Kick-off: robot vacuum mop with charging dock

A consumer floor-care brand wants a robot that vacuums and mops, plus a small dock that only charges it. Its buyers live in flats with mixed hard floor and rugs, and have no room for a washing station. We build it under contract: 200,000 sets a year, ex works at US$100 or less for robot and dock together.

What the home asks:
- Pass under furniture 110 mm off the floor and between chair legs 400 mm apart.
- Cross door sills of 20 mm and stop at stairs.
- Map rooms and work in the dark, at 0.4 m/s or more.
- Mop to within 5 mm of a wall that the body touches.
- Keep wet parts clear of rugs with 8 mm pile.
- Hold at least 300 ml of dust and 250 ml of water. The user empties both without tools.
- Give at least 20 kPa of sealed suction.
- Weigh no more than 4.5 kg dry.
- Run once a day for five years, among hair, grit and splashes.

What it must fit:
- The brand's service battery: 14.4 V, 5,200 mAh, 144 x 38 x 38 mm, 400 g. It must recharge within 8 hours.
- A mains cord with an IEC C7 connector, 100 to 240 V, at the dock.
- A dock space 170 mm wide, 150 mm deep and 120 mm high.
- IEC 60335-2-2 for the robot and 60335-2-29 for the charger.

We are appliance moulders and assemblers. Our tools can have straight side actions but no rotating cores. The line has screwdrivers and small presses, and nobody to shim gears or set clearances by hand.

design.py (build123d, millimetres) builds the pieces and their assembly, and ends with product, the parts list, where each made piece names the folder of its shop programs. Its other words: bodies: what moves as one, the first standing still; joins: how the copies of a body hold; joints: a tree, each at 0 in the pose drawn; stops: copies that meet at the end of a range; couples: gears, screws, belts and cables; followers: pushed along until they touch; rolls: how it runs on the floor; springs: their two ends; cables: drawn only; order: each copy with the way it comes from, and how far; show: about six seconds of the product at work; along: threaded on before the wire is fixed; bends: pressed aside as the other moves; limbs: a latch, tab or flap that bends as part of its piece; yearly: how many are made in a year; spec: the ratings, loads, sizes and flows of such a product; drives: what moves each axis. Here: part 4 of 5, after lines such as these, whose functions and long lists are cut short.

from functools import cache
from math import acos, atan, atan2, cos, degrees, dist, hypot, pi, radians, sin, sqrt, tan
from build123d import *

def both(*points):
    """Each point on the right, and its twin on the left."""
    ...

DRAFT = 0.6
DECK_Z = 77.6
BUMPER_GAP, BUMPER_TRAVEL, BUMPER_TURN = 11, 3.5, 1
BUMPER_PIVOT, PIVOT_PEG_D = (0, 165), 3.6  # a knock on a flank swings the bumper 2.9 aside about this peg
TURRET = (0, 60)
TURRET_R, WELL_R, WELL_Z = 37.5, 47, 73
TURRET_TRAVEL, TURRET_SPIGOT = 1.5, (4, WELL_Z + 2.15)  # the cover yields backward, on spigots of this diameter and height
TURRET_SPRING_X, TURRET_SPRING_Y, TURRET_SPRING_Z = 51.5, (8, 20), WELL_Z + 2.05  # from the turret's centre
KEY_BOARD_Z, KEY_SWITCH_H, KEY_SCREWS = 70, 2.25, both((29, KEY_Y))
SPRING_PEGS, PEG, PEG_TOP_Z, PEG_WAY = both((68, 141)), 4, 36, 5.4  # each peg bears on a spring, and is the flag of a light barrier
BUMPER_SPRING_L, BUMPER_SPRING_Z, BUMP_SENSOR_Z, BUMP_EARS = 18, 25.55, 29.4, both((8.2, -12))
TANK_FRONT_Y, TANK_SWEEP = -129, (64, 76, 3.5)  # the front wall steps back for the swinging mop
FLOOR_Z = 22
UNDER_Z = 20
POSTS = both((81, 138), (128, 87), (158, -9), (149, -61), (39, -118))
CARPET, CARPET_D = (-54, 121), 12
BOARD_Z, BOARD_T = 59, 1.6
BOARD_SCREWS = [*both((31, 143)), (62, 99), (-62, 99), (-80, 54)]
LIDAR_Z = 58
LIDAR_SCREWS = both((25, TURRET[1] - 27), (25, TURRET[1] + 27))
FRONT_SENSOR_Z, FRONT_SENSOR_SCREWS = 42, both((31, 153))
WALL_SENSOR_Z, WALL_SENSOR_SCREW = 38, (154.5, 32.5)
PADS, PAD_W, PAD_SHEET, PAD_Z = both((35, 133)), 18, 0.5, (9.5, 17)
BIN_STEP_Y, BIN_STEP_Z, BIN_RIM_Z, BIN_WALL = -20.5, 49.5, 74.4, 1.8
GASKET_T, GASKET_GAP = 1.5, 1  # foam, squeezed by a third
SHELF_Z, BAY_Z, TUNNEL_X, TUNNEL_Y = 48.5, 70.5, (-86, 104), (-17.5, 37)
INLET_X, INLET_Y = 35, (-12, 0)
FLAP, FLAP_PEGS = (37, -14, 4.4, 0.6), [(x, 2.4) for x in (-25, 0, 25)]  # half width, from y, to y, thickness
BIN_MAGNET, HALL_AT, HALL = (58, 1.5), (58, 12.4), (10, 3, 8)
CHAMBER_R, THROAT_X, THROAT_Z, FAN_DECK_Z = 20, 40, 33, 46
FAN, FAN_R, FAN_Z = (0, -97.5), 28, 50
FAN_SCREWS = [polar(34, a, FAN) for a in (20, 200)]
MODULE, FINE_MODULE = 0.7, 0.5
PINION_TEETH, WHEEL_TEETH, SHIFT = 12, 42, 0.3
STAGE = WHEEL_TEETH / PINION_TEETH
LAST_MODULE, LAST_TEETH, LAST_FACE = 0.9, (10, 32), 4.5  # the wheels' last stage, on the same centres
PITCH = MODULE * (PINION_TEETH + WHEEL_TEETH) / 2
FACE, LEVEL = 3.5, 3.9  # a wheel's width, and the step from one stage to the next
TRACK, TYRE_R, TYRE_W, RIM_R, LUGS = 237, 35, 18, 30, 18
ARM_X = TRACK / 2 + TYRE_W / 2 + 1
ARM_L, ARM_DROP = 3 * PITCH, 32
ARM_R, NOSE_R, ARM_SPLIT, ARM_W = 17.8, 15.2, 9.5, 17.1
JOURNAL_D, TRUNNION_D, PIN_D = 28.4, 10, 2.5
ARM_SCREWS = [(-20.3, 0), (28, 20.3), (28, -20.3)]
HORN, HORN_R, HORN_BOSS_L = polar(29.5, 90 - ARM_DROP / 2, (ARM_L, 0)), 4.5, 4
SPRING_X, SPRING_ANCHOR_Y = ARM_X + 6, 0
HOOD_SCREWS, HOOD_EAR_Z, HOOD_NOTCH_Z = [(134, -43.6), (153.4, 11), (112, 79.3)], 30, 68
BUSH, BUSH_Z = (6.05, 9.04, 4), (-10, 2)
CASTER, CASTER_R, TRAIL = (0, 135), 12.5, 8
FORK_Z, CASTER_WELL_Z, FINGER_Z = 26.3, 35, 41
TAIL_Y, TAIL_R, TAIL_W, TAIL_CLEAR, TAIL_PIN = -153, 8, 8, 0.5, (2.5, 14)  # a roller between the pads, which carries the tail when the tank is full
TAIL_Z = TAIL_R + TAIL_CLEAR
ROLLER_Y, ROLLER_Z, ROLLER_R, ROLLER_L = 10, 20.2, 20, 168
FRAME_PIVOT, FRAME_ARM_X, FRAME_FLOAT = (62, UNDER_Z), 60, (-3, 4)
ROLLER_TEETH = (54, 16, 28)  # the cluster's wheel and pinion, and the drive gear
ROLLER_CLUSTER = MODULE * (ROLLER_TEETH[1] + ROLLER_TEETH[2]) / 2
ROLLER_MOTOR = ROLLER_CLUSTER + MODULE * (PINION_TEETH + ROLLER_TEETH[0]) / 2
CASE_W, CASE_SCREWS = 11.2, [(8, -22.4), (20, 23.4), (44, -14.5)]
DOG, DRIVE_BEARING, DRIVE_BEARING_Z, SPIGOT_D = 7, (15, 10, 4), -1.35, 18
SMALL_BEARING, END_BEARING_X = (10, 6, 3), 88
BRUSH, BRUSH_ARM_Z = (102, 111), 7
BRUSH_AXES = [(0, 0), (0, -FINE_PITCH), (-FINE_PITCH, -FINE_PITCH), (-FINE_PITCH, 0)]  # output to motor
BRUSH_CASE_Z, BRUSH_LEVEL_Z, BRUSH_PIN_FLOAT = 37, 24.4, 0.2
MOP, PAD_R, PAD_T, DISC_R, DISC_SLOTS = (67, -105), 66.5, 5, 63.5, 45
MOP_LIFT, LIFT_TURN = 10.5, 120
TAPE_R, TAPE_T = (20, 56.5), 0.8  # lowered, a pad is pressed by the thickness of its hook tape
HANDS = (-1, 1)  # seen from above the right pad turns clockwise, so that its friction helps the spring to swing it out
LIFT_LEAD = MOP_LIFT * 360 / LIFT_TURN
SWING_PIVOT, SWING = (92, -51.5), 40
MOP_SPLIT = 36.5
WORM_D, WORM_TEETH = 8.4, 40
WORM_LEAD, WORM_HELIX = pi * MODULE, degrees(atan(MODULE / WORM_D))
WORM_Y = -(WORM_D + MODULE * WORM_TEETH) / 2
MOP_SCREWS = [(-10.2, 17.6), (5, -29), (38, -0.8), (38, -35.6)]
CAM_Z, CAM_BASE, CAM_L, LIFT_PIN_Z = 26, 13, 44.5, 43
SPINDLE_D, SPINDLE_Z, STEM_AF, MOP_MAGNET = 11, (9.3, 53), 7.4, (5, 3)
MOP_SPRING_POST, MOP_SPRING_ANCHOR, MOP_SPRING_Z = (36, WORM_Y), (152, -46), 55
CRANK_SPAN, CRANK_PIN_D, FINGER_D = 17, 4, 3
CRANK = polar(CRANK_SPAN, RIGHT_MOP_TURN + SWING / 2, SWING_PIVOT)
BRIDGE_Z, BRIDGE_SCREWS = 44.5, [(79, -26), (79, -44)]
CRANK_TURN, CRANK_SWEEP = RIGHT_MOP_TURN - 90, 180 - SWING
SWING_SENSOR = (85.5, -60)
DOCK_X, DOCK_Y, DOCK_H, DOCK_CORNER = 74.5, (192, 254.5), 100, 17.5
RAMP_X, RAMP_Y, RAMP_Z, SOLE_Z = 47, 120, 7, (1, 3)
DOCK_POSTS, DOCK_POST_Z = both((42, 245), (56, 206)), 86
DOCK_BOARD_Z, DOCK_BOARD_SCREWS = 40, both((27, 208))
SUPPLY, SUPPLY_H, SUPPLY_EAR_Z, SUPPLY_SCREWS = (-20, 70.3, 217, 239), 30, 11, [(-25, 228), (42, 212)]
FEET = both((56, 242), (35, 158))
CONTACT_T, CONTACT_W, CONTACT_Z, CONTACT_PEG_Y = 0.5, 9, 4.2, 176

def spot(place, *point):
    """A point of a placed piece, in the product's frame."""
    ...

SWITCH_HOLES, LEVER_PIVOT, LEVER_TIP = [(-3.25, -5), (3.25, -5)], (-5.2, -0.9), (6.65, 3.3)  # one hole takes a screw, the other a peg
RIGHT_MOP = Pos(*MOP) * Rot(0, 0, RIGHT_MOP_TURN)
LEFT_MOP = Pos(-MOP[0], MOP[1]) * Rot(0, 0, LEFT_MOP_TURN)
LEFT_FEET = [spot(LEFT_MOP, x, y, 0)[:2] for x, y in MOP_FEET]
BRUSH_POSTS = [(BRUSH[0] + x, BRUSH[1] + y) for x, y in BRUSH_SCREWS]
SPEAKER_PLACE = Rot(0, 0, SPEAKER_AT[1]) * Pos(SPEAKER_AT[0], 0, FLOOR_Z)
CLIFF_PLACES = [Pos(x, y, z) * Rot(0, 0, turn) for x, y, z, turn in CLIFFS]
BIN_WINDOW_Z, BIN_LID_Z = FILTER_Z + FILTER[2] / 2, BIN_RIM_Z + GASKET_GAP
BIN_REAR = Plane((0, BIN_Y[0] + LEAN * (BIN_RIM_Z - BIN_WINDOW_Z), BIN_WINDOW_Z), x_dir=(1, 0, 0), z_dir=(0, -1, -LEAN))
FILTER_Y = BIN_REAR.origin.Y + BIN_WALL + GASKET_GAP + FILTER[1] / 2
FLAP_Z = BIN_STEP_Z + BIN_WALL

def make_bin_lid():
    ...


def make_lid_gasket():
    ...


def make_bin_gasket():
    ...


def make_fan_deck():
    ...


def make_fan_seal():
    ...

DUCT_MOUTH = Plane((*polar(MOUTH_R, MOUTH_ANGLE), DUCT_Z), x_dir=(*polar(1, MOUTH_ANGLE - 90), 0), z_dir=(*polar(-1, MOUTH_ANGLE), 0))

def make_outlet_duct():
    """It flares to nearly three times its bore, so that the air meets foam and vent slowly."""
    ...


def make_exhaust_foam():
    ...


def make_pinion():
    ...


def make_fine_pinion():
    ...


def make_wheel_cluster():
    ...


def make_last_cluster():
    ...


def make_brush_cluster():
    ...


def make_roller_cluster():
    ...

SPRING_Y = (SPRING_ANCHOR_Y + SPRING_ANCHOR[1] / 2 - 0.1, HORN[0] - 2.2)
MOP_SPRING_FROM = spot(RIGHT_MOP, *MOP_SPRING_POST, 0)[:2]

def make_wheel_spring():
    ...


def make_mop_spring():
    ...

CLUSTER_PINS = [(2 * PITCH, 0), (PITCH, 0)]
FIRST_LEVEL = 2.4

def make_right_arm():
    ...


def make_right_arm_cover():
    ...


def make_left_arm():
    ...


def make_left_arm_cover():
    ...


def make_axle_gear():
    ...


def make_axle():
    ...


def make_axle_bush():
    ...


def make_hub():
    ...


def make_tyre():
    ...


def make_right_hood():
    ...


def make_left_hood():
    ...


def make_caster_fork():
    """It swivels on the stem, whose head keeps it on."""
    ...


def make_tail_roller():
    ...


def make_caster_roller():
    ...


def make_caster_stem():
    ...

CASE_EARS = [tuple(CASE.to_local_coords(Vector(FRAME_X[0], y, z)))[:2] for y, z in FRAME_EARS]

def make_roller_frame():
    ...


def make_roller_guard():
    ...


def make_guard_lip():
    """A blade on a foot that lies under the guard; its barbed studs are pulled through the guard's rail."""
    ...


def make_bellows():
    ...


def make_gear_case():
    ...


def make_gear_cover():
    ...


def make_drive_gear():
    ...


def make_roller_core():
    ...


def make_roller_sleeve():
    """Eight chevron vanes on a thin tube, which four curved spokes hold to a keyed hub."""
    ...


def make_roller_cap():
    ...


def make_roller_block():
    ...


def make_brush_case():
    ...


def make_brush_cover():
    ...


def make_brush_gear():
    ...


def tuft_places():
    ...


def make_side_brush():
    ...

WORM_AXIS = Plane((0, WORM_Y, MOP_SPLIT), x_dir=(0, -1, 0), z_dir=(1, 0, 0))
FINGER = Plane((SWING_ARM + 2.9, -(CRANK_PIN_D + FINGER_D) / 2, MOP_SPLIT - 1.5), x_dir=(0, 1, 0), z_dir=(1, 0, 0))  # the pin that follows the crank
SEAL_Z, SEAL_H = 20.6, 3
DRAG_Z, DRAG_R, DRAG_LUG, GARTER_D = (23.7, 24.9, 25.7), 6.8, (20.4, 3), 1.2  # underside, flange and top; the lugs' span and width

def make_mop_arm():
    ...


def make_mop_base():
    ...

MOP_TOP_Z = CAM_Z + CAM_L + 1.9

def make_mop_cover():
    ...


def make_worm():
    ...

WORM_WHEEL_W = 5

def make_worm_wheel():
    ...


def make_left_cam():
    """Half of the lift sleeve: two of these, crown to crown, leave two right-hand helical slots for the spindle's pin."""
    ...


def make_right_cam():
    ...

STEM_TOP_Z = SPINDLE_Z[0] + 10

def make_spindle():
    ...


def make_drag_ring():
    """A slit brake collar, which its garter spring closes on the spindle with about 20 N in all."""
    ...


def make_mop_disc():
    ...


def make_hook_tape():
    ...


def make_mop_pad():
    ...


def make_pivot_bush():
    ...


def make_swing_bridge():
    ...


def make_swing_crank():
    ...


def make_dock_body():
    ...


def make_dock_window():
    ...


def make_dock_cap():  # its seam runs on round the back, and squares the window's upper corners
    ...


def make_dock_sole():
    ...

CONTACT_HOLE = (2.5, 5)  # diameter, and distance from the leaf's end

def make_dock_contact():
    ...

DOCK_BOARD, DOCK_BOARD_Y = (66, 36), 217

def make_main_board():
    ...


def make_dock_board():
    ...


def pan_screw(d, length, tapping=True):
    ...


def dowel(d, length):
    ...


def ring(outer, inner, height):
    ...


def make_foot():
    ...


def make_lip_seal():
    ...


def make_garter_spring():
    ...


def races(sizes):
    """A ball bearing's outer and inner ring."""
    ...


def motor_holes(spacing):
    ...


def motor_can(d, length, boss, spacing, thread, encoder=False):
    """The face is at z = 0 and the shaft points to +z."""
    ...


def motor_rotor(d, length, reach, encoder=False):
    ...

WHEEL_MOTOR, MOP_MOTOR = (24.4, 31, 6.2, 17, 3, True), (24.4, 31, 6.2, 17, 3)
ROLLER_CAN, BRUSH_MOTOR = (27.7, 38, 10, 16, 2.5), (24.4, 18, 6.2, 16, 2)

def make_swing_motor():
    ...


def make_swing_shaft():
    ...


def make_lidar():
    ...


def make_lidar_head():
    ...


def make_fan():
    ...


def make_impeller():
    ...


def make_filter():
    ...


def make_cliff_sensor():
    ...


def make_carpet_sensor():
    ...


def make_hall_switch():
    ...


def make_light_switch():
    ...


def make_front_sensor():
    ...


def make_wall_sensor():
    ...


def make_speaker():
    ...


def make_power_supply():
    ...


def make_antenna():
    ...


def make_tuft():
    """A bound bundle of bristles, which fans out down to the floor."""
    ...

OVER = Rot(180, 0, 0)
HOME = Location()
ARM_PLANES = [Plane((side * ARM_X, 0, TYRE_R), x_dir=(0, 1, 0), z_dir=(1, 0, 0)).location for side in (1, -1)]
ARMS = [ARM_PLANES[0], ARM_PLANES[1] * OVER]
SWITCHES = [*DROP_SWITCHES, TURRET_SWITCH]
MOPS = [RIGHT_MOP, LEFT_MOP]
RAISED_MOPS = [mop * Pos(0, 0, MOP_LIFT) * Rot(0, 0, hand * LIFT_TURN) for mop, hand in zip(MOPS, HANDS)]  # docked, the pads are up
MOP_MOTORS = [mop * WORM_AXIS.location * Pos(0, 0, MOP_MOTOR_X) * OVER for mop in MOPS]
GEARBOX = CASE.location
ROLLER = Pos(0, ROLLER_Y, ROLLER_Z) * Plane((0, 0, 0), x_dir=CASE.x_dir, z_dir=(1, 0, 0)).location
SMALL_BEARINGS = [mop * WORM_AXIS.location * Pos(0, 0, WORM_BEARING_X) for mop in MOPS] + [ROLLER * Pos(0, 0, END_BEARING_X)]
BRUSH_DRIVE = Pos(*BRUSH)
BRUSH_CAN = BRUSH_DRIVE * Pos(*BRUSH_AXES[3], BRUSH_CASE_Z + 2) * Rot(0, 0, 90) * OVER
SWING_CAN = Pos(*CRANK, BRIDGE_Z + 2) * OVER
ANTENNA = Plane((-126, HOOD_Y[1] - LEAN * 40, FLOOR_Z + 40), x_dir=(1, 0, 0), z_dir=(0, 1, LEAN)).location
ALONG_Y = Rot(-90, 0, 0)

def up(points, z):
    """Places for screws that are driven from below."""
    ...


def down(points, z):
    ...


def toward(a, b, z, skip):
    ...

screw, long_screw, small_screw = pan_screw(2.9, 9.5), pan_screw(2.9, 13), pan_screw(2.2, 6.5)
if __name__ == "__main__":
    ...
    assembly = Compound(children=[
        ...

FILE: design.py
        Pos(*BIN_MAGNET, BIN_STEP_Z) * ring(6, 0, 3),  # Bin magnet-1
        Pos(*HALL_AT, SHELF_Z) * make_hall_switch(),  # Hall switch-1
        HOME * make_bin_lid(),  # Bin lid-1
        Pos(0, 0, BIN_LID_Z - GASKET_T) * make_lid_gasket(),  # Lid gasket-1
        *[BIN_REAR.location * Pos(0, 0, z) * make_bin_gasket() for z in (0, -BIN_WALL - GASKET_T)],  # Bin gasket
        Pos(0, FILTER_Y, BIN_WINDOW_Z) * Rot(DRAFT, 0, 0) * make_filter(),  # Filter-1
        HOME * make_fan_deck(),  # Fan deck-1
        Pos(*FAN, FAN_DECK_Z + 2) * make_fan_seal(),  # Fan seal-1
        Pos(*FAN, FAN_Z) * make_fan(),  # Fan-1
        Pos(*FAN, FAN_Z) * make_impeller(),  # Impeller-1
        *[at * long_screw for at in down(FAN_SCREWS, FAN_Z + 2)],  # Fan screw
        HOME * make_outlet_duct(),  # Outlet duct-1
        DUCT_MOUTH.location * OVER * make_exhaust_foam(),  # Exhaust foam-1
        Pos(0, 0, BOARD_Z) * make_main_board(),  # Main board-1
        *[at * pan_screw(2.9, 8) for at in down(BOARD_SCREWS, BOARD_Z + BOARD_T)],  # Board screw
        Pos(*TURRET, LIDAR_Z) * make_lidar(),  # Lidar-1
        Pos(*TURRET, LIDAR_Z) * make_lidar_head(),  # Lidar head-1
        *[at * pan_screw(2.9, 8) for at in down(LIDAR_SCREWS, LIDAR_Z + 2)],  # Lidar screw
        Pos(0, FRONT_SENSOR_SCREWS[0][1], FRONT_SENSOR_Z) * make_front_sensor(),  # Front sensor-1
        Pos(*WALL_SENSOR_SCREW, WALL_SENSOR_Z) * make_wall_sensor(),  # Wall sensor-1
        *[at * screw for at in down(FRONT_SENSOR_SCREWS, FRONT_SENSOR_Z + 2) + down([WALL_SENSOR_SCREW], WALL_SENSOR_Z + 2)],  # Sensor screw
        *[at * make_cliff_sensor() for at in CLIFF_PLACES],  # Cliff sensor
        Pos(*CARPET, UNDER_Z) * make_carpet_sensor(),  # Carpet sensor-1
        SPEAKER_PLACE * make_speaker(),  # Speaker-1
        HOME * make_right_hood(),  # Right hood-1
        HOME * make_left_hood(),  # Left hood-1
        *[at * screw for at in down(both(*HOOD_SCREWS), HOOD_EAR_Z + 2)],  # Hood screw
        ANTENNA * make_antenna(),  # Antenna-1
        ARM_PLANES[0] * make_right_arm(),  # Right arm-1
        ARM_PLANES[1] * make_left_arm(),  # Left arm-1
        ARM_PLANES[0] * make_right_arm_cover(),  # Right arm cover-1
        ARM_PLANES[1] * make_left_arm_cover(),  # Left arm cover-1
        *[arm * at * small_screw for arm in ARMS for at in down(ARM_SCREWS, ARM_SPLIT + 2)],  # Arm screw
        *[arm * Pos(ARM_L, 0) * motor_can(*WHEEL_MOTOR) for arm in ARMS],  # Wheel motor
        *[arm * Pos(ARM_L, 0) * motor_rotor(*WHEEL_MOTOR[:2], 6.2, True) for arm in ARMS],  # Wheel rotor
        *[arm * Pos(ARM_L, 0) * at * pan_screw(3, 5, False) for arm in ARMS for at in down(motor_holes(WHEEL_MOTOR[3]), 2)],  # Wheel motor screw
        *[at * make_pinion() for at in [arm * Pos(ARM_L, 0, 2.2) for arm in ARMS] + [GEARBOX * Pos(ROLLER_MOTOR, 0, 7)]],  # Pinion
        *[arm * at * dowel(PIN_D, 16) for arm in ARMS for at in down(CLUSTER_PINS, 0.8)],  # Wheel pin
        *[arm * Pos(*CLUSTER_PINS[0], FIRST_LEVEL) * make_wheel_cluster() for arm in ARMS],  # Wheel cluster
        *[arm * Pos(*CLUSTER_PINS[1], FIRST_LEVEL + LEVEL) * make_last_cluster() for arm in ARMS],  # Last cluster
        *[arm * Pos(0, 0, FIRST_LEVEL + 2 * LEVEL) * make_axle_gear() for arm in ARMS],  # Axle gear
        *[arm * make_axle() for arm in ARMS],  # Axle
        *[arm * Pos(0, 0, z) * make_axle_bush() for arm in ARMS for z in BUSH_Z],  # Axle bush
        *[arm * Pos(0, 0, TRACK / 2 - ARM_X) * make_hub() for arm in ARMS],  # Hub
        *[arm * Pos(0, 0, TRACK / 2 - ARM_X) * make_tyre() for arm in ARMS],  # Tyre
        *[Pos(side * SPRING_X, SPRING_Y[0], TYRE_R + HORN[1]) * ALONG_Y * make_wheel_spring() for side in (1, -1)],  # Wheel spring
        Pos(*CASTER) * make_caster_fork(),  # Caster fork-1
        Pos(*CASTER) * make_caster_stem(),  # Caster stem-1
        Pos(0, CASTER[1] - TRAIL, CASTER_R) * Rot(0, 90, 0) * make_caster_roller(),  # Caster roller-1
        Pos(-10, CASTER[1] - TRAIL, CASTER_R) * Rot(0, 90, 0) * dowel(3, 20),  # Caster pin-1
        Pos(0, TAIL_Y, TAIL_Z) * Rot(0, 90, 0) * make_tail_roller(),  # Tail roller-1
        Pos(-TAIL_PIN[1] / 2, TAIL_Y, TAIL_Z) * Rot(0, 90, 0) * dowel(*TAIL_PIN),  # Tail pin-1
        HOME * make_roller_frame(),  # Roller frame-1
        HOME * make_roller_guard(),  # Roller guard-1
        HOME * make_guard_lip(),  # Guard lip-1
        HOME * make_bellows(),  # Bellows-1
        GEARBOX * make_gear_case(),  # Gear case-1
        GEARBOX * make_gear_cover(),  # Gear cover-1
        *[GEARBOX * at * screw for at in down(CASE_EARS, 2)],  # Case screw
        *[GEARBOX * at * small_screw for at in down(CASE_SCREWS, CASE_W + 1.8)],  # Gear cover screw
        GEARBOX * Pos(ROLLER_MOTOR, 0) * motor_can(*ROLLER_CAN),  # Roller motor-1
        GEARBOX * Pos(ROLLER_MOTOR, 0) * motor_rotor(*ROLLER_CAN[:2], 11),  # Roller rotor-1
        *[GEARBOX * Pos(ROLLER_MOTOR, 0) * at * pan_screw(2.5, 5, False) for at in down(motor_holes(ROLLER_CAN[3]), 2)],  # Roller motor screw
        GEARBOX * Pos(ROLLER_CLUSTER, 0, 0.7) * dowel(PIN_D, 12),  # Roller pin-1
        GEARBOX * Pos(ROLLER_CLUSTER, 0, 10.8) * OVER * make_roller_cluster(),  # Roller cluster-1
        GEARBOX * make_drive_gear(),  # Drive gear-1
        GEARBOX * Pos(0, 0, DRIVE_BEARING_Z) * races(DRIVE_BEARING)[0],  # Drive bearing outer ring-1
        GEARBOX * Pos(0, 0, DRIVE_BEARING_Z) * races(DRIVE_BEARING)[1],  # Drive bearing inner ring-1
        *[at * races(SMALL_BEARING)[0] for at in SMALL_BEARINGS],  # Small bearing outer ring
        *[at * races(SMALL_BEARING)[1] for at in SMALL_BEARINGS],  # Small bearing inner ring
        ROLLER * make_roller_core(),  # Roller core-1
        ROLLER * make_roller_sleeve(),  # Roller sleeve-1
        ROLLER * Pos(0, 0, ROLLER_L / 2) * make_roller_cap(),  # Roller cap-1
        HOME * make_roller_block(),  # Roller block-1
        BRUSH_DRIVE * make_brush_case(),  # Brush case-1
        BRUSH_DRIVE * make_brush_cover(),  # Brush cover-1
        *[at * long_screw for at in down(BRUSH_POSTS, BRUSH_CASE_Z + 2)],  # Brush case screw
        BRUSH_CAN * motor_can(*BRUSH_MOTOR),  # Brush motor-1
        BRUSH_CAN * motor_rotor(*BRUSH_MOTOR[:2], 7),  # Brush rotor-1
        *[BRUSH_CAN * at * pan_screw(2, 5, False) for at in down(motor_holes(BRUSH_MOTOR[3]), 2)],  # Brush motor screw
        BRUSH_CAN * Pos(0, 0, 3) * make_fine_pinion(),  # Fine pinion-1
        *[BRUSH_DRIVE * at * dowel(2, 15) for at in down(BRUSH_AXES[1:3], FLOOR_Z + 1)],  # Brush pin
        *[BRUSH_DRIVE * Pos(*BRUSH_AXES[k], BRUSH_LEVEL_Z + FACE + k * LEVEL) * Rot(0, 0, 90 * (k - 1)) * OVER * make_brush_cluster() for k in (1, 2)],  # Brush cluster
        BRUSH_DRIVE * make_brush_gear(),  # Brush gear-1
        BRUSH_DRIVE * make_side_brush(),  # Side brush-1
        *[BRUSH_DRIVE * at * make_tuft() for at in tuft_places()],  # Tuft
        up([BRUSH], 7.5)[0] * screw,  # Brush screw-1
        RIGHT_MOP * make_mop_arm(),  # Mop arm-1
        LEFT_MOP * make_mop_base(),  # Mop base-1
        *[at * screw for at in down(LEFT_FEET, MOP_SPLIT)],  # Mop base screw
        *[mop * make_mop_cover() for mop in MOPS],  # Mop cover
        *[mop * at * small_screw for mop in MOPS for at in down(MOP_SCREWS, MOP_SPLIT + 2)],  # Mop screw
        *[at * motor_can(*MOP_MOTOR) for at in MOP_MOTORS],  # Mop motor
        *[at * motor_rotor(*MOP_MOTOR[:2], 22) for at in MOP_MOTORS],  # Mop rotor
        *[mop * WORM_AXIS.location * Rot(0, 0, 180) * make_worm() for mop in MOPS],  # Worm
        *[mop * Pos(0, 0, MOP_SPLIT - WORM_WHEEL_W / 2) * make_worm_wheel() for mop in MOPS],  # Worm wheel
        *[RIGHT_MOP * at * make_right_cam() for at in (Pos(0, 0, CAM_Z), Pos(0, 0, CAM_Z + CAM_L) * Rot(0, 0, HANDS[0] * LIFT_TURN) * OVER)],  # Right cam
        *[LEFT_MOP * at * make_left_cam() for at in (Pos(0, 0, CAM_Z), Pos(0, 0, CAM_Z + CAM_L) * Rot(0, 0, HANDS[1] * LIFT_TURN) * OVER)],  # Left cam
        *[mop * Pos(0, 0, z) * ring(24, 18.1, 5) for mop in MOPS for z in (CAM_Z, CAM_Z + CAM_L - 5)],  # Bearing outer ring
        *[mop * Pos(0, 0, z) * ring(17.9, 15, 5) for mop in MOPS for z in (CAM_Z, CAM_Z + CAM_L - 5)],  # Bearing inner ring
        *[mop * Pos(0, 0, SEAL_Z) * make_lip_seal() for mop in MOPS],  # Lip seal
        *[mop * make_drag_ring() for mop in MOPS],  # Drag ring
        *[mop * Pos(0, 0, DRAG_Z[1] - GARTER_D / 2) * make_garter_spring() for mop in MOPS],  # Garter spring
        *[mop * make_spindle() for mop in RAISED_MOPS],  # Spindle
        *[mop * Pos(-7, 0, LIFT_PIN_Z) * Rot(0, 90, 0) * dowel(2, 14) for mop in RAISED_MOPS],  # Lift pin
        *[mop * Pos(0, 0, z) * ring(MOP_MAGNET[0], 0, MOP_MAGNET[1]) for mop in RAISED_MOPS for z in (STEM_TOP_Z, STEM_TOP_Z - MOP_MAGNET[1])],  # Mop magnet
        *[mop * make_mop_disc() for mop in RAISED_MOPS],  # Mop disc
        *[mop * Pos(0, 0, PAD_T - TAPE_T) * make_hook_tape() for mop in RAISED_MOPS],  # Hook tape
        *[mop * Pos(0, 0, -TAPE_T) * make_mop_pad() for mop in RAISED_MOPS],  # Mop pad
        *[at * make_light_switch() for at in [mop * Pos(0, 0, MOP_TOP_Z) for mop in MOPS] + down([SWING_SENSOR], BRIDGE_Z + 2)],  # Light switch
        Pos(*SWING_PIVOT, 19.5) * dowel(4, 28),  # Swing pin-1
        *[at * make_pivot_bush() for at in (Pos(*SWING_PIVOT, FLOOR_Z), Pos(*SWING_PIVOT, BRIDGE_Z - 0.2) * OVER)],  # Pivot bush
        RIGHT_MOP * FINGER.location * dowel(FINGER_D, 14),  # Swing finger-1
        HOME * make_swing_bridge(),  # Swing bridge-1
        *[at * screw for at in down(BRIDGE_SCREWS, BRIDGE_Z + 2)],  # Bridge screw
        SWING_CAN * make_swing_motor(),  # Swing motor-1
        SWING_CAN * Rot(0, 0, 180 - CRANK_TURN) * make_swing_shaft(),  # Swing shaft-1
        *[SWING_CAN * at * pan_screw(1.6, 4, False) for at in down(both((4.5, 0)), 2)],  # Swing motor screw
        Pos(*CRANK) * Rot(0, 0, CRANK_TURN) * make_swing_crank(),  # Swing crank-1
        toward(MOP_SPRING_FROM, MOP_SPRING_ANCHOR, MOP_SPRING_Z, 1.75) * make_mop_spring(),  # Mop spring-1
        HOME * make_dock_body(),  # Dock body-1
        HOME * make_dock_window(),  # Dock window-1
        HOME * make_dock_cap(),  # Dock cap-1
        HOME * make_dock_sole(),  # Dock sole-1
        *[at * screw for at in up(DOCK_POSTS, DOCK_POST_Z - 2)],  # Dock screw
        Pos(0, DOCK_BOARD_Y, DOCK_BOARD_Z) * make_dock_board(),  # Dock board-1
        *[at * screw for at in down(DOCK_BOARD_SCREWS, DOCK_BOARD_Z + BOARD_T)],  # Dock board screw
        *[Pos(x, CONTACT_PEG_Y + CONTACT_HOLE[1], CONTACT_Z + CONTACT_T) * Rot(0, 0, -90) * make_dock_contact() for x, _ in PADS],  # Dock contact
        HOME * make_power_supply(),  # Power supply-1
        *[at * screw for at in down(SUPPLY_SCREWS, SUPPLY_EAR_Z + 2)],  # Supply screw
        *[at * make_foot() for at in down(FEET, SOLE_Z[0])],  # Foot
    ])


# The product

WHITE, GREY, DARK, BLACK = "white plastic", "#c9cbce plastic", "#55575a plastic", "black plastic"
IVORY, GOLD, FROSTED = "#ece8dc plastic", "#b9a98a paint", "#e4e6e8 plastic"
POM, NYLON = "acetal (POM)", "PA6-GF30"
X, Y, Z = [1, 0, 0], [0, 1, 0], [0, 0, 1]
SIDES = ("right", "left")


def names(piece, *numbers):
    return [f"{piece}-{n}" for n in numbers or (1,)]


def every(piece, count):
    return names(piece, *range(1, count + 1))


def share(piece, k, count):
    """The copies that belong to the right (k = 0) or left (k = 1) unit."""
    return names(piece, *range(k * count + 1, (k + 1) * count + 1))


def ones(*pieces):
    return [f"{piece}-1" for piece in pieces]


def opposite(way):
    return [-v for v in way]


def made(material, finish, *pieces, **words):
    return {p: {"folder": p.lower().replace(" ", "_"), "material": material, "finish": finish, **words} for p in pieces}


def standard(name, *pieces):
    return {p: {"bought": name} for p in pieces}

def unit(name, piece, finish, material, grams, **words):
    return {piece: {"bought": name, "finish": finish, "material": material, "grams": grams, **words}}


def motor(name, can, rotor, sizes, grams):
    pitch = {2: 0.4, 2.5: 0.45, 3: 0.5}[sizes[4]]
    threads = [{"male": False, "d": sizes[4], "pitch": pitch, "from": [x, y, 0], "to": [x, y, -3.5]} for x, y in motor_holes(sizes[3])]
    return unit(name, can, "zinc steel", "steel", grams[0], threads=threads) | unit(name, rotor, "steel", "steel", grams[1])


GEARMOTOR, LIDAR, BLOWER = "geared DC motor N20, 298:1, 12 V 0.3 A", "triangulation lidar unit 5 V 240 mA, 6 Hz, with motor and belt", "suction fan with brushless motor and driver, 14.4 V 75 W, 25 kPa"
MICROSWITCH = "lever microswitch 30 V 0.1 A"

pieces = {
    **made("PC-ABS", WHITE, "Upper shell", "Bumper", "Turret cover", "Lid", "Front panel", "Bottom cover"),
    **made("PC-ABS V0", WHITE, "Dock body", "Dock cap", "Dock sole"),
    **made("PC", WHITE, "Bumper strip"),
    **made("ABS", GOLD, "Right trim", "Left trim"),
    **made("PET", "#f4f4f2 plastic", "Turret disc"),
    **made("silicone", "#f0f0f0 plastic", "Key pad", "Tank plug", "Tank valve"),
    **made("silicone", "black rubber", "Bellows"),
    **made("PC", BLACK, "Side window", "Front window", "Dock window"),
    **made("ABS", FROSTED, "Tank shell", "Tank base"),
    **made("PC", "clear", "Bin", "Bin lid"),
    **made("PC-ABS", "#8d9094 plastic", "Chassis", "Right hood", "Left hood"),
    **made("ABS", "#8d9094 plastic", "Fan deck", "Roller guard", "Roller core", "Nipple"),
    **made("ABS", DARK, "Mop disc", "Hub"),
    **made(NYLON, BLACK, "Right arm", "Left arm", "Right arm cover", "Left arm cover", "Caster fork"),
    **made(NYLON, GREY, "Roller frame", "Gear case", "Gear cover", "Mop arm", "Mop base", "Mop cover", "Swing bridge", "Brush cover"),
    **made(POM, BLACK, "Edge strip", "Brush case"),
    **made(POM, IVORY, "Wheel cluster", "Last cluster", "Axle gear", "Roller cluster", "Brush cluster", "Worm wheel", "Drag ring", "Tail roller", "Right cam", "Left cam", "Roller block", "Pivot bush", "Swing crank"),
    **made("PA6", IVORY, "Drive gear", "Brush gear", "Spindle", "Roller cap"),
    **made("PA6", DARK, "Caster roller"),
    **made("TPE", "black rubber", "Tyre", "Side brush", "Outlet duct"),
    **made("TPE", "#6b6e72 plastic", "Roller sleeve"),
    **made("rubber EPDM", "black rubber", "Guard lip", "Bin flap"),
    **made("foam", "black rubber", "Bin gasket", "Lid gasket", "Fan seal", "Exhaust foam"),
    **made("fabric", "#cfcfcf fabric", "Mop pad"),
    **made("fabric", "#55575a fabric", "Hook tape"),
    **made("brass C360", "brass", "Pinion", "Fine pinion", "Worm"),
    **made("cold-heading steel C10C", "nickel", "Axle", "Caster stem"),
    **made("sintered bronze", "bronze", "Axle bush"),
    **made("stainless steel 304", "stainless steel", "Wheel spring", "Mop spring", "Bumper spring", "Turret spring"),
    **made("brass C260", "nickel", "Charge pad"),
    **made("phosphor bronze", "nickel", "Dock contact", flexible=True),
    **made("FR4", "green", "Main board", "Key board", "Dock board"),
    **standard("TAPPING 2.9x9.5", "Cover screw", "Shell screw", "Pump screw", "Sensor screw", "Hood screw", "Case screw", "Brush screw", "Mop base screw", "Bridge screw", "Dock screw", "Dock board screw", "Supply screw"),
    **standard("TAPPING 2.9x13", "Fan screw", "Brush case screw"),
    **standard("TAPPING 2.9x8", "Board screw", "Lidar screw"),
    **standard("TAPPING 2.2x6.5", "Bump sensor screw", "Bumper screw", "Arm screw", "Gear cover screw", "Mop screw", "Key screw", "Socket screw"),
    **standard("TAPPING 2.2x5", "Pad screw"),
    **unit("washer-head tapping screw 2.2 x 6.5", "Turret screw", "zinc steel", "steel", 0.4, threads=[{"male": True, "d": 2.2, "pitch": -0.8, "from": [0, 0, 0], "to": [0, 0, -6.5]}]),
    **standard("TAPPING 2x10", "Switch screw"),
    **standard("ISO7045 M3x5", "Wheel motor screw"),  # all motor screws have a locking patch
    **standard("ISO7045 M2.5x5", "Roller motor screw"),
    **standard("ISO7045 M2x5", "Brush motor screw"),
    **standard("ISO7045 M1.6x4", "Swing motor screw"),
    **standard("ISO2338 2.5x16", "Wheel pin"),
    **standard("ISO2338 2.5x12", "Roller pin"),
    **standard("ISO2338 2x15", "Brush pin"),
    **standard("ISO2338 4x28", "Swing pin"),
    **unit("grooved pin ISO 8740 2 x 14", "Lift pin", "steel", "steel", 0.35),  # the grooves of these four aren't drawn
    **unit("grooved pin ISO 8741 3 x 20", "Caster pin", "steel", "steel", 1.1),
    **unit("grooved pin ISO 8741 3 x 14", "Swing finger", "steel", "steel", 0.8),
    **unit("grooved pin ISO 8741 2.5 x 14", "Tail pin", "steel", "steel", 0.5),
    **unit("sealed ball bearing 6700-2RS 10 x 15 x 4", "Drive bearing outer ring", "steel", "steel", 1.1),
    **unit("sealed ball bearing 6700-2RS 10 x 15 x 4", "Drive bearing inner ring", "steel", "steel", 0.8),
    **unit("shielded ball bearing MR106-ZZ 6 x 10 x 3", "Small bearing outer ring", "steel", "steel", 0.4),
    **unit("shielded ball bearing MR106-ZZ 6 x 10 x 3", "Small bearing inner ring", "steel", "steel", 0.3),
    **standard("BEARING 6802", "Bearing outer ring", "Bearing inner ring"),
    **standard("MAGNET 6x2", "Deck magnet"),
    **standard("MAGNET 6x1", "Lid magnet"),
    **standard("MAGNET 5x3", "Mop magnet"),
    **standard("MAGNET 12x1", "Tank magnet"),
    **standard("MAGNET 12x2", "Bay magnet"),
    **standard("MAGNET 6x3", "Bin magnet"),
    **standard("FOOT 10x1", "Foot"),
    **motor("DC motor 370, 14.4 V 6500 rpm, 30 mN m stall, knurled shaft, magnetic encoder", "Wheel motor", "Wheel rotor", WHEEL_MOTOR, (42, 20)),
    **motor("DC motor 370, 14.4 V 7200 rpm, 32 mN m stall, long knurled shaft", "Mop motor", "Mop rotor", MOP_MOTOR, (38, 19)),
    **motor("DC motor 385, 14.4 V 10500 rpm, 50 mN m stall, knurled shaft", "Roller motor", "Roller rotor", ROLLER_CAN, (52, 26)),
    **motor("DC motor 320, 14.4 V 7700 rpm, 6 mN m stall, knurled shaft", "Brush motor", "Brush rotor", BRUSH_MOTOR, (21, 9)),
    **unit(GEARMOTOR, "Swing motor", "zinc steel", "steel", 9, threads=[{"male": False, "d": 1.6, "pitch": 0.35, "from": [x, 0, 0], "to": [x, 0, -2.5]} for x in (-4.5, 4.5)]),
    **unit(GEARMOTOR, "Swing shaft", "steel", "steel", 1),
    **unit(LIDAR, "Lidar", BLACK, "ABS", 95),
    **unit(LIDAR, "Lidar head", BLACK, "ABS", 55),
    **unit(BLOWER, "Fan", GREY, "PC", 145),
    **unit(BLOWER, "Impeller", BLACK, "PC", 30),
    **unit(MICROSWITCH, "Switch", BLACK, "PBT-GF30", 0.6),
    **unit(MICROSWITCH, "Switch lever", "stainless steel", "stainless spring steel 301", 0.1),
    **unit("lithium-ion battery pack 4S2P 14.4 V 5200 mAh, with protection board, thermistor and contact block", "Battery", "#2a62c4 plastic", "PVC", 400),
    **unit("three-pole blade socket 15 A with leads", "Battery socket", BLACK, "PBT-GF30", 4),
    **unit("peristaltic pump 12 V 1.5 W, two outlets", "Pump", IVORY, POM, 42),
    **unit("HEPA filter cassette 96 x 46 x 7 with nylon mesh screen", "Filter", "#f2f2ee paper", "PP", 12),
    **unit("time-of-flight obstacle sensor with dock receivers, 3.3 V", "Front sensor", BLACK, "PC", 14),
    **unit("infrared wall sensor 3.3 V", "Wall sensor", BLACK, "PC", 4),
    **unit("infrared cliff sensor 3.3 V with latches and socket", "Cliff sensor", BLACK, "PC", 1.6),
    **unit("slotted light barrier sensor 3.3 V on a board with socket", "Bump sensor", BLACK, "PC", 1.5),
    **unit("Hall switch sensor 3.3 V with lead", "Hall switch", BLACK, "PBT-GF30", 0.5),
    **unit("ultrasonic carpet sensor 3.3 V", "Carpet sensor", DARK, "PC", 3),
    **unit("reflective light switch sensor 3.3 V", "Light switch", BLACK, "PC", 0.5),
    **unit("boxed speaker 8 ohm 1 W", "Speaker", BLACK, "ABS", 9),
    **unit("lip seal 11 x 17 x 3", "Lip seal", "black rubber", "rubber NBR", 0.7),
    **unit("garter spring 1.2 x 12, 3 N at 13.6", "Garter spring", "stainless steel", "stainless spring steel 301", 0.2, flexible=True),
    **unit("nylon bristle tuft 50 mm", "Tuft", "#85878a plastic", "PA6", 0.4, flexible=True),
    **unit("flexible antenna 2.4 GHz with coaxial lead", "Antenna", BLACK, "PET", 0.3),
    **unit("enclosed power supply, class II, 100-240 V to 20 V 1 A, with fuse and IEC C8 inlet", "Power supply", WHITE, "PC", 110),
}

bodies = {"frame": ["Chassis-1"]}
joins, joints, stops, couples, followers, springs, drives, order = [], [], [], [], [], [], [], []


def join(how, host, *copies):
    joins.extend([copy, host, how] for copy in copies)


def joint(name, kind, on, copies, at, axis, **words):
    bodies[name] = copies
    joints.append({"name": name, "type": kind, "on": on, "moves": name, "at": [round(v, 3) for v in at], "axis": list(axis), **words})


def stop(name, at, *between):
    stops.append({"joint": name, "at": at, "between": list(between)})


def mesh(follows, drive, ratio, *between):
    couples.append({"follows": follows, "drive": drive, "ratio": ratio, "between": list(between)})


def drive(name, by, rated, peak, speed, **words):
    drives.append({"joint": name, "by": by, "rated": rated, "peak": peak, "speed": speed, **words})


def spring(copy, a, b):
    springs.append({"copy": copy, "from": list(a), "to": list(b)})


def lever(name, n, pressed_by):
    place = SWITCHES[n - 1]
    joint(name, "hinge", "frame", [f"Switch lever-{n}"], spot(place, *LEVER_PIVOT, 0), [round(-v) for v in place.z_axis.direction], range=[0, 10])
    followers.append({"joint": name, "between": [f"Switch lever-{n}", pressed_by], "toward": -1})


def put(copies, way=None, travel=110, **words):
    step = {"put": [copies] if isinstance(copies, str) else copies, **words}
    return step | {"from": list(way), "travel": travel} if way else step


def group(name, *steps):
    return {"group": name, "steps": list(steps)}


DOWN, LEFT, BACK = opposite(Z), opposite(X), opposite(Y)

# Chassis, sensors and caster
join("press", "Chassis-1", *ones("Carpet sensor", "Swing pin", "Tail pin"))
join("snap", "Chassis-1", *every("Cliff sensor", 4), "Caster stem-1")
join("glue", "Chassis-1", *ones("Speaker", "Hall switch", "Nipple", "Fan deck"), *every("Bay magnet", 2))  # the deck's seams are filled, to keep them airtight
joint("caster swivel", "hinge", "frame", ones("Caster fork", "Caster pin"), (*CASTER, CASTER_WELL_Z), Z)
joint("caster roll", "hinge", "caster swivel", ones("Caster roller"), (0, CASTER[1] - TRAIL, CASTER_R), X)
joint("tail roll", "hinge", "frame", ones("Tail roller"), (0, TAIL_Y, TAIL_Z), X)
join("press", "Caster fork-1", "Caster pin-1")
order += [
    put("Chassis-1"),
    put(every("Cliff sensor", 4) + every("Charge pad", 2) + ones("Carpet sensor", "Tail roller"), DOWN),
    put(every("Pad screw", 4), DOWN), put("Tail pin-1", X),
    put(ones("Speaker", "Wall sensor", "Front sensor", "Swing pin", "Nipple", "Edge strip", "Pump", "Battery socket", "Hall switch") + every("Bay magnet", 2), Z),
    put(every("Sensor screw", 3) + every("Pump screw", 2) + every("Socket screw", 2), Z),
    put(every("Bumper spring", 2), Z), put(every("Bump sensor", 2), Z), put(every("Bump sensor screw", 4), Z),
    group("caster", put("Caster fork-1"), put("Caster stem-1", DOWN), put("Caster roller-1", DOWN), put("Caster pin-1", X)),
    put("@caster", DOWN),
]

# Drive wheels, 39 to 1, in grease. Dry, the centre of mass is ahead of their axle; a full tank leans the robot 0.2 degrees onto its tail roller.
for k, (side, sign) in enumerate(zip(SIDES, (1, -1))):
    n, out, Side = k + 1, [sign, 0, 0], side.title()
    arm, cover, hood = ones(f"{Side} arm", f"{Side} arm cover", f"{Side} hood")
    first, second = f"Wheel cluster-{n}", f"Last cluster-{n}"
    at = lambda y: (sign * ARM_X, y, TYRE_R)
    swing, wheel = f"{side} suspension", f"{side} wheel"
    joint(swing, "hinge", "frame", [arm, cover, f"Wheel motor-{n}", *share("Axle bush", k, 2), *share("Arm screw", k, 3), *share("Wheel motor screw", k, 2), *share("Wheel pin", k, 2)], at(ARM_L), X, range=[0, ARM_DROP], lifted=True, holds_by="load")
    joint(wheel, "hinge", swing, [f"{p}-{n}" for p in ("Hub", "Tyre", "Axle", "Axle gear")], (sign * TRACK / 2, 0, TYRE_R), X)
    joint(f"{wheel} second gear", "hinge", swing, [second], at(PITCH), X)
    joint(f"{wheel} first gear", "hinge", swing, [first], at(2 * PITCH), X)
    joint(f"{wheel} rotor", "hinge", swing, [f"Wheel rotor-{n}", f"Pinion-{n}"], at(ARM_L), X)
    mesh(f"{wheel} second gear", wheel, -LAST_TEETH[1] / LAST_TEETH[0], second, f"Axle gear-{n}")
    mesh(f"{wheel} first gear", f"{wheel} second gear", -STAGE, first, second)
    mesh(f"{wheel} rotor", f"{wheel} first gear", -STAGE, f"Pinion-{n}", first)
    drive(wheel, [f"Wheel motor-{n}", f"Wheel rotor-{n}"], 0.15, 0.7, 900)
    stop(swing, 0, arm, hood)
    stop(swing, ARM_DROP, arm, hood)
    spring(f"Wheel spring-{n}", ("frame", [sign * SPRING_X, SPRING_Y[0], TYRE_R + HORN[1]]), (swing, [sign * SPRING_X, SPRING_Y[1], TYRE_R + HORN[1]]))
    lever(f"{side} drop switch", n, arm)
    join("press", arm, *share("Axle bush", k, 2), *share("Wheel pin", k, 2))
    join("press", f"Axle-{n}", f"Hub-{n}", f"Axle gear-{n}")
    join("press", f"Wheel rotor-{n}", f"Pinion-{n}")
    join("overmould", f"Hub-{n}", f"Tyre-{n}")
    order += [
        group(f"{side} tyre", put(f"Hub-{n}"), put(f"Tyre-{n}", in_place="poured")),  # injected over the hub
        group(
            wheel, put(arm), put([f"Axle bush-{2 * n}", *share("Wheel pin", k, 2)], out), put([f"Axle bush-{2 * n - 1}", f"Wheel motor-{n}", f"Wheel rotor-{n}"], opposite(out)),
            put([f"Pinion-{n}", *share("Wheel motor screw", k, 2)], out), put(first, out), put(second, out), put(f"Axle-{n}", out), put(f"Axle gear-{n}", out),
            put(cover, out), put(share("Arm screw", k, 3), out), put(f"@{side} tyre", opposite(out)),
        ),
        put(f"@{wheel}", Z),
        put(f"Wheel spring-{n}", Z),
        group(f"{side} hood", put(hood), put([f"Switch-{n}", f"Switch lever-{n}"], DOWN), put(f"Switch screw-{n}", DOWN)),
        put(f"@{side} hood", Z),
    ]
join("glue", "Left hood-1", "Antenna-1")
order += [put(every("Hood screw", 6), Z), put("Antenna-1", path=[[0, 2, 0], [0, 0, 60]])]

# Side brush
brush_axis = lambda k: (BRUSH[0] + BRUSH_AXES[k][0], BRUSH[1] + BRUSH_AXES[k][1], BRUSH_LEVEL_Z + k * LEVEL)
joint("side brush", "hinge", "frame", ones("Brush gear", "Side brush", "Brush screw") + every("Tuft", 3), brush_axis(0), Z)
joint("brush second gear", "hinge", "frame", ["Brush cluster-1"], brush_axis(1), Z)
joint("brush first gear", "hinge", "frame", ["Brush cluster-2"], brush_axis(2), Z)
joint("brush rotor", "hinge", "frame", ones("Brush rotor", "Fine pinion"), brush_axis(3), Z)
mesh("brush second gear", "side brush", -STAGE, "Brush cluster-1", "Brush gear-1")
mesh("brush first gear", "brush second gear", -STAGE, "Brush cluster-2", "Brush cluster-1")
mesh("brush rotor", "brush first gear", -STAGE, "Fine pinion-1", "Brush cluster-2")
drive("side brush", ones("Brush motor", "Brush rotor"), 0.03, 0.15, 1080)
join("press", "Brush case-1", *every("Brush pin", 2))
join("press", "Brush rotor-1", "Fine pinion-1")
join("overmould", "Side brush-1", *every("Tuft", 3))
order += [
    put("Brush case-1", Z), put(every("Brush pin", 2) + ones("Brush gear"), Z), put("Brush cluster-1", Z), put("Brush cluster-2", Z),
    group("brush motor", put("Brush cover-1"), put(ones("Brush motor", "Brush rotor"), Z), put(every("Brush motor screw", 2) + ones("Fine pinion"), DOWN)),
    put("@brush motor", Z), put(every("Brush case screw", 3), Z),
]

# Mops: the motor spins the sleeve through a greased worm; run backward, it screws the spindle up, as the brake collar drags with 4 N and a wet pad needs 2.3 N.
# Lowered, the pads carry what the wheel springs leave of the robot's weight, 3 to 5 N each.
joint("mop swing", "hinge", "frame", ones("Mop arm", "Swing finger", "Mop cover", "Mop motor", "Lip seal", "Drag ring", "Garter spring", "Small bearing outer ring", "Light switch") + every("Pivot bush", 2) + every("Mop screw", 4) + every("Bearing outer ring", 2), (*SWING_PIVOT, MOP_SPLIT), Z, range=[0, SWING])
joint("swing cam", "hinge", "frame", ones("Swing crank", "Swing shaft"), (*CRANK, BRIDGE_Z), DOWN, range=[0, CRANK_SWEEP])
for at in (0, CRANK_SWEEP):
    stop("swing cam", at, "Swing crank-1", "Swing bridge-1")
followers.append({"joint": "mop swing", "between": ["Swing finger-1", "Swing crank-1"], "toward": 1})
drive("swing cam", ones("Swing motor", "Swing shaft"), 0.1, 0.3, 300)
spring("Mop spring-1", ("frame", [*spot(toward(MOP_SPRING_ANCHOR, MOP_SPRING_FROM, MOP_SPRING_Z, 1.75), 0, 0, 0)]), ("mop swing", [*spot(toward(MOP_SPRING_FROM, MOP_SPRING_ANCHOR, MOP_SPRING_Z, 1.75), 0, 0, 0)]))
join("press", "Mop arm-1", "Swing finger-1", *every("Pivot bush", 2))
join("press", "Swing shaft-1", "Swing crank-1")
join("glue", "Swing bridge-1", "Light switch-3")
for k, (side, sign, mop) in enumerate(zip(SIDES, HANDS, MOPS)):
    n, carrier, housing = k + 1, ("mop swing", "frame")[k], ("Mop arm-1", "Mop base-1")[k]
    cams, outer, inner, magnets = every(f"{side.title()} cam", 2), share("Bearing outer ring", k, 2), share("Bearing inner ring", k, 2), share("Mop magnet", k, 2)
    along, centre = list(mop.x_axis.direction), spot(mop, 0, 0, MOP_SPLIT)
    spin, lift, by = f"{side} mop spin", f"{side} mop lift", [f"Mop motor-{n}", f"Mop rotor-{n}"]
    joint(spin, "hinge", carrier, [f"Worm wheel-{n}", *cams, *inner], centre, Z)
    joint(lift, "screw", spin, [f"{p}-{n}" for p in ("Spindle", "Lift pin", "Mop disc", "Hook tape", "Mop pad")] + magnets, centre, Z, range=sorted([0, -sign * LIFT_TURN]), pitch=sign * LIFT_LEAD, holds_by=[f"Drag ring-{n}", f"Spindle-{n}"])
    joint(f"{side} mop rotor", "hinge", carrier, [f"Mop rotor-{n}", f"Worm-{n}", f"Small bearing inner ring-{n}"], spot(mop, 0, WORM_Y, MOP_SPLIT), along)
    mesh(f"{side} mop rotor", spin, -WORM_TEETH, f"Worm-{n}", f"Worm wheel-{n}")
    drive(spin, by, 0.12, 0.5, 1080)
    stop(lift, 0, f"Lift pin-{n}", cams[0])
    stop(lift, -sign * LIFT_TURN, f"Lift pin-{n}", cams[1])
    join("press", housing, f"Lip seal-{n}", outer[0])
    join("press", f"Mop cover-{n}", outer[1])
    join("glue", f"Mop cover-{n}", f"Light switch-{n}")
    join("press", cams[0], inner[0], f"Worm wheel-{n}")
    join("press", cams[1], inner[1])
    join("press", f"Mop rotor-{n}", f"Worm-{n}")
    join("press", f"Worm-{n}", f"Small bearing inner ring-{n}")
    join("clamp", f"Drag ring-{n}", f"Garter spring-{n}")
    join("press", f"Spindle-{n}", f"Lift pin-{n}")
    join("glue", f"Spindle-{n}", magnets[0])
    join("glue", f"Mop disc-{n}", magnets[1], f"Hook tape-{n}")
    join("glue", f"Hook tape-{n}", f"Mop pad-{n}")
    join("magnet", *magnets)
    order += [
        group(f"{side} worm shaft", put(f"Worm-{n}"), put([f"Small bearing outer ring-{n}", f"Small bearing inner ring-{n}"], along)),
        group(f"{side} worm", put(by), put(f"@{side} worm shaft", opposite(along))),
        group(f"{side} brake", put(f"Drag ring-{n}"), put(f"Garter spring-{n}", DOWN)),
        group(f"{side} sleeve", put(cams[0]), put(f"Worm wheel-{n}", Z)),
        group(f"{side} spindle", put(f"Spindle-{n}"), put(magnets[0], DOWN), put(f"Lift pin-{n}", RAISED_MOPS[k].x_axis.direction)),
        group(
            f"{side} mop", put(housing), *([] if k else [put("Pivot bush-1", DOWN), put("Pivot bush-2", Z), put("Swing finger-1", along)]), put(f"Lip seal-{n}", Z), put(f"@{side} brake", Z), put([outer[0], inner[0]], Z), put(f"@{side} worm", Z),
            put(f"@{side} sleeve", Z, lead=round(pi * MODULE * WORM_TEETH / tan(radians(WORM_HELIX))), at=list(centre)), put(f"@{side} spindle", Z), put(cams[1], Z), put([outer[1], inner[1]], Z),
            put(f"Mop cover-{n}", Z), put([*share("Mop screw", k, 4), f"Light switch-{n}"], Z),
        ),
        put(f"@{side} mop", Z),
    ]
order += [
    put(every("Mop base screw", 2), Z),
    group("swing drive", put("Swing bridge-1"), put(ones("Swing motor", "Swing shaft"), Z), put("Light switch-3", Z), put(every("Swing motor screw", 2), DOWN), put("Swing crank-1", DOWN)),
    put("@swing drive", Z), put(every("Bridge screw", 2) + ones("Mop spring"), Z),
]

# Fan, board and lidar
joint("fan", "hinge", "frame", ones("Impeller"), (*FAN, FAN_Z + 18), Z)
joint("lidar", "hinge", "frame", ones("Lidar head"), (*TURRET, LIDAR_Z + 10), Z)
drive("fan", ones("Fan", "Impeller"), 0.0065, 0.01, 510000)
drive("lidar", ones("Lidar", "Lidar head"), 0.003, 0.01, 2160)
join("press", "Fan-1", "Outlet duct-1")
join("glue", "Outlet duct-1", "Exhaust foam-1")
join("glue", "Fan deck-1", "Fan seal-1")
order += [
    put("Fan deck-1", Z), put("Fan seal-1", Z),
    group("fan", put(ones("Fan", "Impeller")), put("Outlet duct-1", LEFT), put("Exhaust foam-1", -DUCT_MOUTH.z_dir)),
    put("@fan", Z), put(every("Fan screw", 2) + ones("Main board"), Z), put(ones("Lidar", "Lidar head"), Z), put(every("Board screw", 5) + every("Lidar screw", 4), Z),
]

# Shell, turret and bumper. Pushed from ahead, the bumper breaks both light barriers; from a flank, it swings and breaks the one on that side.
joint("bumper", "turn-slide", "frame", ones("Bumper", "Bumper strip", "Side window", "Front window") + every("Bumper screw", 8), (*BUMPER_PIVOT, FLOOR_Z), BACK, about=Z, range={"slide": [0, BUMPER_TRAVEL], "turn": [-BUMPER_TURN, BUMPER_TURN]})
for at in (0, BUMPER_TRAVEL):
    stop("bumper.slide", at, "Bumper strip-1", "Chassis-1")
for at in (-BUMPER_TURN, BUMPER_TURN):
    stop("bumper.turn", at, "Bumper-1", "Chassis-1")
for n, (x, y) in enumerate(SPRING_PEGS, 1):
    spring(f"Bumper spring-{n}", ("frame", [x, y - PEG / 2 - BUMPER_SPRING_L, BUMPER_SPRING_Z]), ("bumper", [x, y - PEG / 2, BUMPER_SPRING_Z]))
joint("turret", "slide", "frame", ones("Turret cover", "Turret disc"), (*TURRET, WELL_Z), BACK, range=[0, TURRET_TRAVEL])
for n, (side, at) in enumerate(zip((1, -1), (0, TURRET_TRAVEL)), 1):
    stop("turret", at, "Turret cover-1", "Upper shell-1")
    spring(f"Turret spring-{n}", *[(body, [side * TURRET_SPRING_X, TURRET[1] + y, TURRET_SPRING_Z]) for body, y in zip(("frame", "turret"), TURRET_SPRING_Y)])
lever("turret switch", 3, "Turret cover-1")
join("glue", "Upper shell-1", *every("Deck magnet", 4))
join("snap", "Upper shell-1", "Front panel-1")
join("glue", "Turret cover-1", "Turret disc-1")
join("glue", "Bumper-1", *ones("Side window", "Front window"))
order += [
    group(
        "shell", put("Upper shell-1"), put(["Key board-1", "Switch-3", "Switch lever-3"], DOWN), put(every("Key screw", 2) + ["Switch screw-3"], DOWN), put(ones("Turret cover", "Key pad") + every("Deck magnet", 4), Z),
        put(every("Turret screw", 4) + every("Turret spring", 2) + ones("Turret disc"), Z), put("Front panel-1", Z),
    ),
    put("@shell", Z), put(every("Shell screw", len(POSTS)), DOWN),
    group("bumper", put("Bumper-1"), put("Side window-1", LEFT, 40), put("Front window-1", BACK, 40)),
    put("@bumper", Z), put("Bumper strip-1", DOWN), put(every("Bumper screw", 8), DOWN),
]

# Main roller, battery and bottom cover
floating = ones("Roller frame", "Roller guard", "Guard lip", "Gear case", "Gear cover", "Roller motor", "Roller pin", "Roller block", "Drive bearing outer ring") + ["Small bearing outer ring-3"] + every("Case screw", 2) + every("Gear cover screw", 3) + every("Roller motor screw", 2)
joint("roller float", "hinge", "frame", floating, (0, *FRAME_PIVOT), X, range=list(FRAME_FLOAT), lifted=True, holds_by="load")
joint("roller", "hinge", "roller float", ones("Roller core", "Roller sleeve", "Roller cap", "Drive gear", "Drive bearing inner ring") + ["Small bearing inner ring-3"], (0, ROLLER_Y, ROLLER_Z), X)
joint("roller gear", "hinge", "roller float", ones("Roller cluster"), spot(GEARBOX, ROLLER_CLUSTER, 0, 6), X)
joint("roller rotor", "hinge", "roller float", ["Roller rotor-1", "Pinion-3"], spot(GEARBOX, ROLLER_MOTOR, 0, 0), X)
mesh("roller gear", "roller", -ROLLER_TEETH[2] / ROLLER_TEETH[1], "Roller cluster-1", "Drive gear-1")
mesh("roller rotor", "roller gear", -ROLLER_TEETH[0] / PINION_TEETH, "Pinion-3", "Roller cluster-1")
drive("roller", ones("Roller motor", "Roller rotor"), 0.06, 0.3, 7800)
stop("roller float", FRAME_FLOAT[0], "Roller frame-1", "Chassis-1")
stop("roller float", FRAME_FLOAT[1], "Roller frame-1", "Bottom cover-1")
bends = [["Bellows-1", "Roller frame-1"]]
join("rests", "Chassis-1", "Bellows-1")  # the bin stands on its flange
join("snap", "Roller frame-1", "Bellows-1")
join("press", "Gear case-1", *ones("Roller pin", "Drive bearing outer ring"))
join("press", "Drive gear-1", "Drive bearing inner ring-1")
join("press", "Roller block-1", "Small bearing outer ring-3")
join("press", "Roller cap-1", "Small bearing inner ring-3")
join("press", "Roller rotor-1", "Pinion-3")
join("press", "Roller core-1", "Roller sleeve-1", "Roller cap-1")
join("snap", "Roller guard-1", "Guard lip-1")
join("snap", "Roller frame-1", "Roller guard-1")
order += [
    group(
        "roller drive", put("Gear case-1"), put(ones("Roller motor", "Roller rotor"), X), put(ones("Drive bearing outer ring", "Drive bearing inner ring"), LEFT),
        put(every("Roller motor screw", 2) + ["Pinion-3", "Roller pin-1", "Drive gear-1"], LEFT),
        put("Roller cluster-1", LEFT), put("Gear cover-1", LEFT), put(every("Gear cover screw", 3), LEFT),
    ),
    group("roller frame", put("Roller frame-1"), put("@roller drive", LEFT), put(every("Case screw", 2), LEFT)),
    put("@roller frame", DOWN), put("Battery-1", DOWN),
    put("Bottom cover-1", DOWN), put(every("Cover screw", 8), DOWN),
    put("Bellows-1", Z),  # through the empty bin bay, where a finger buttons it in
    group("roller block", put("Roller block-1"), put(["Small bearing outer ring-3", "Small bearing inner ring-3"], LEFT)),
    group("roller", put("Roller core-1"), put("Roller sleeve-1", X, 200), put("Roller cap-1", X), put("@roller block", X)),
    put("@roller", path=[[6.6, 0, 0], [0, 0, -70]]),
    group("guard", put("Roller guard-1"), put("Guard lip-1", DOWN)),
    put("@guard", DOWN),
    group("side brush", put(every("Tuft", 3)), put("Side brush-1", in_place="poured")),  # injected over the tufts
    put("@side brush", DOWN), put("Brush screw-1", DOWN),
]

# What the user takes out: bin, lid, tank and pads
joint("lid", "slide", "frame", ones("Lid", "Right trim", "Left trim") + every("Lid magnet", 4), (0, -60, DECK_Z), Z, range=[0, 90], loose=True)  # four pairs of magnets hold it down with about 12 N
joint("bin", "slide", "frame", ones("Bin", "Bin lid", "Bin flap", "Bin magnet", "Lid gasket", "Filter") + every("Bin gasket", 2), (0, -40, FLOOR_Z), Z, range=[0, 60], comes_out=True, after={"lid": 90}, holds_by=["Bin gasket-1", "Chassis-1"])
joint("tank", "slide", "frame", ones("Tank shell", "Tank base", "Tank plug", "Tank valve") + every("Tank magnet", 2), (0, TANK_FRONT_Y, FLOOR_Z), BACK, range=[0, 55], comes_out=True, holds_by=["Tank valve-1", "Nipple-1"])  # and by two pairs of magnets, about 12 N
stop("bin", 0, "Bin-1", "Chassis-1")
stop("tank", 0, "Tank valve-1", "Nipple-1")
join("glue", "Lid-1", *ones("Right trim", "Left trim"), *every("Lid magnet", 4))
join("snap", "Bin-1", "Bin lid-1")
join("glue", "Bin-1", *every("Bin gasket", 2), *ones("Bin flap", "Bin magnet"))
hinge_y = INLET_Y[1] + 0.5
limbs = [{"name": "inlet flap", "of": "Bin flap-1", "box": [[-FLAP[0] - 1, FLAP[1] - 1, -1], [FLAP[0] + 1, hinge_y, 2]], "at": [0, hinge_y, FLAP_Z + FLAP[3]], "axis": LEFT, "range": [0, 70]}]
join("glue", "Bin lid-1", "Lid gasket-1")
join("glue", "Tank shell-1", *every("Tank magnet", 2))
join("weld", "Tank shell-1", "Tank base-1")
join("press", "Tank shell-1", "Tank plug-1", "Tank valve-1")
order += [
    group("bin lid", put("Bin lid-1"), put("Lid gasket-1", DOWN)),
    group("bin", put("Bin-1"), put("Bin flap-1", Z), put("Bin magnet-1", DOWN), put("Bin gasket-1", BACK), put("Bin gasket-2", path=[[0, 3, 0], [0, 0, 70]]), put("Filter-1", Z), put("@bin lid", Z)),
    put("@bin", Z),
    group("lid", put("Lid-1"), put(ones("Right trim", "Left trim"), Z), put(every("Lid magnet", 4), DOWN)),
    put("@lid", Z),
    group("tank", put("Tank shell-1"), put("Tank base-1", DOWN), put("Tank plug-1", Z), put(ones("Tank valve") + every("Tank magnet", 2), Y)),
    put("@tank", BACK),
]
for n, side in enumerate(SIDES, 1):
    order += [group(f"{side} pad", put(f"Mop disc-{n}"), put(f"Mop magnet-{2 * n}", Z), put(f"Hook tape-{n}", DOWN), put(f"Mop pad-{n}", DOWN)), put(f"@{side} pad", DOWN)]

# The dock is a thing apart that stands on the floor, and has no guide: its slide is the robot backing off it
dock = ones("Dock body", "Dock window", "Dock cap", "Dock sole", "Dock board", "Power supply") + every("Dock screw", 4) + every("Supply screw", 2) + every("Dock board screw", 2) + every("Dock contact", 2) + every("Foot", 4)
joint("dock", "slide", "frame", dock, (0, DOCK_Y[0], 0), Y, range=[0, 300], loose=True)
bends += [[f"Dock contact-{n}", f"Charge pad-{n}"] for n in (1, 2)]
join("glue", "Dock sole-1", *every("Foot", 4))
order += [
    group(
        "dock", put("Dock sole-1"), put("Power supply-1", Z), put(every("Dock contact", 2), Z), put(every("Supply screw", 2), Z), put("Dock board-1", Z), put(every("Dock board screw", 2), Z),
        put("Dock body-1", Z),
        put("Dock window-1", Z), put("Dock cap-1", Z), put(every("Dock screw", 4) + every("Foot", 4), DOWN),
    ),
    put("@dock", path=[[0, 0, -8], [0, 120, 0]]),
]


# Harnesses and tubes
#
# Rails: dock 20 V 1 A, switched on once a robot is sensed; its BQ24610 charges the pack at 0.9 A to 16.8 V by itself, also from empty.
# VM 14.4 V 10 A, from the pack through the fuse and the main switch (8 A with all drives running), which the power key closes and the controller holds or drops.
# 5 V 2 A, step-down from VM or from the dock; 3.3 V 0.8 A, from 5 V.
# Battery: from its socket four leads for each pole, on pins of 3 A, and one for the thermistor.
# Fan: its own driver on VM, 5.2 A; six cores in a sheath, two for each pole, speed and tacho.
# Wheel, mop and swing motors: a DRV8870 bridge each, limited to 1.1, 1.65 and 0.3 A; two leads, and a four-core cable for each wheel's encoder.
# Roller (3.8 A at stall), side brush and pump: a low-side FET and a diode each; two leads. The controller reads the current of all but the pump.
# Lidar: 5 V and a serial line to the radio module. Speaker: PAM8302 on 5 V. Keys: three inputs of the radio module.
# Cliff, bump, wall, carpet, front, bin and mop sensors: 3.3 V, ground and signal in one sheath. Drop and turret switches: two cores in a sheath.
# Each sensor harness comes ready-made: a pin for each core at the board, and a three-way plug for each cliff, bump and carpet sensor, put in from above.
# The roller motor's leads have a loop that reaches out under the chassis, and push onto its tabs; those of the keys and the turret have a loop for lifting the shell.
# The charge pads' leads end in ring terminals under their rear screws.
# There are no brakes and no stop button: the bridges short the motors on a key, a cliff, a bump or a dropped wheel.

RED, DARK_WIRE, SHEATH, WATER = "#b3261e plastic", "#1c1c1c plastic", "#9a9c9f plastic", "#dfe8ea plastic"
LOW_LANE, MID_LANE, HIGH_LANE, KEY_LANE = 67.5, 70.3, 73.1, KEY_BOARD_Z + 2.2
cables = []


def cable(d, finish, *corners, aside=(0, 0)):
    """Runs straight between corners that are rounded to 3.3 diameters. A corner's fourth item is the body that carries it."""
    points = [Vector(corner[:3]) for corner in corners]
    ways = [(b - a).normalized() for a, b in zip(points, points[1:])]
    shift = Vector(aside)
    through = [(corners[0], points[0] + shift, ways[0])]
    for corner, point, before, after in zip(corners[1:], points[1:], ways, ways[1:]):
        bend = before.get_angle(after)
        back = (3.3 * d + shift.length) * tan(radians(bend / 2))
        through.append((corner, point - before * back + shift, before))
        shift = shift.rotate(Axis((0, 0, 0), before.cross(after)), bend)
        through.append((corner, point + after * back + shift, after))
    through.append((corners[-1], points[-1] + shift, ways[-1]))
    cables.append({"d": d, "finish": finish, "through": [[(*corner, "frame")[3], [round(v, 2) for v in at], [round(v, 3) for v in way]] for corner, at, way in through]})


def pair(d, *corners, pitch=(2, 0)):
    """Two leads side by side, as far apart as their pins."""
    cable(d, RED, *corners, aside=Vector(pitch) / -2)
    cable(d, DARK_WIRE, *corners, aside=Vector(pitch) / 2)
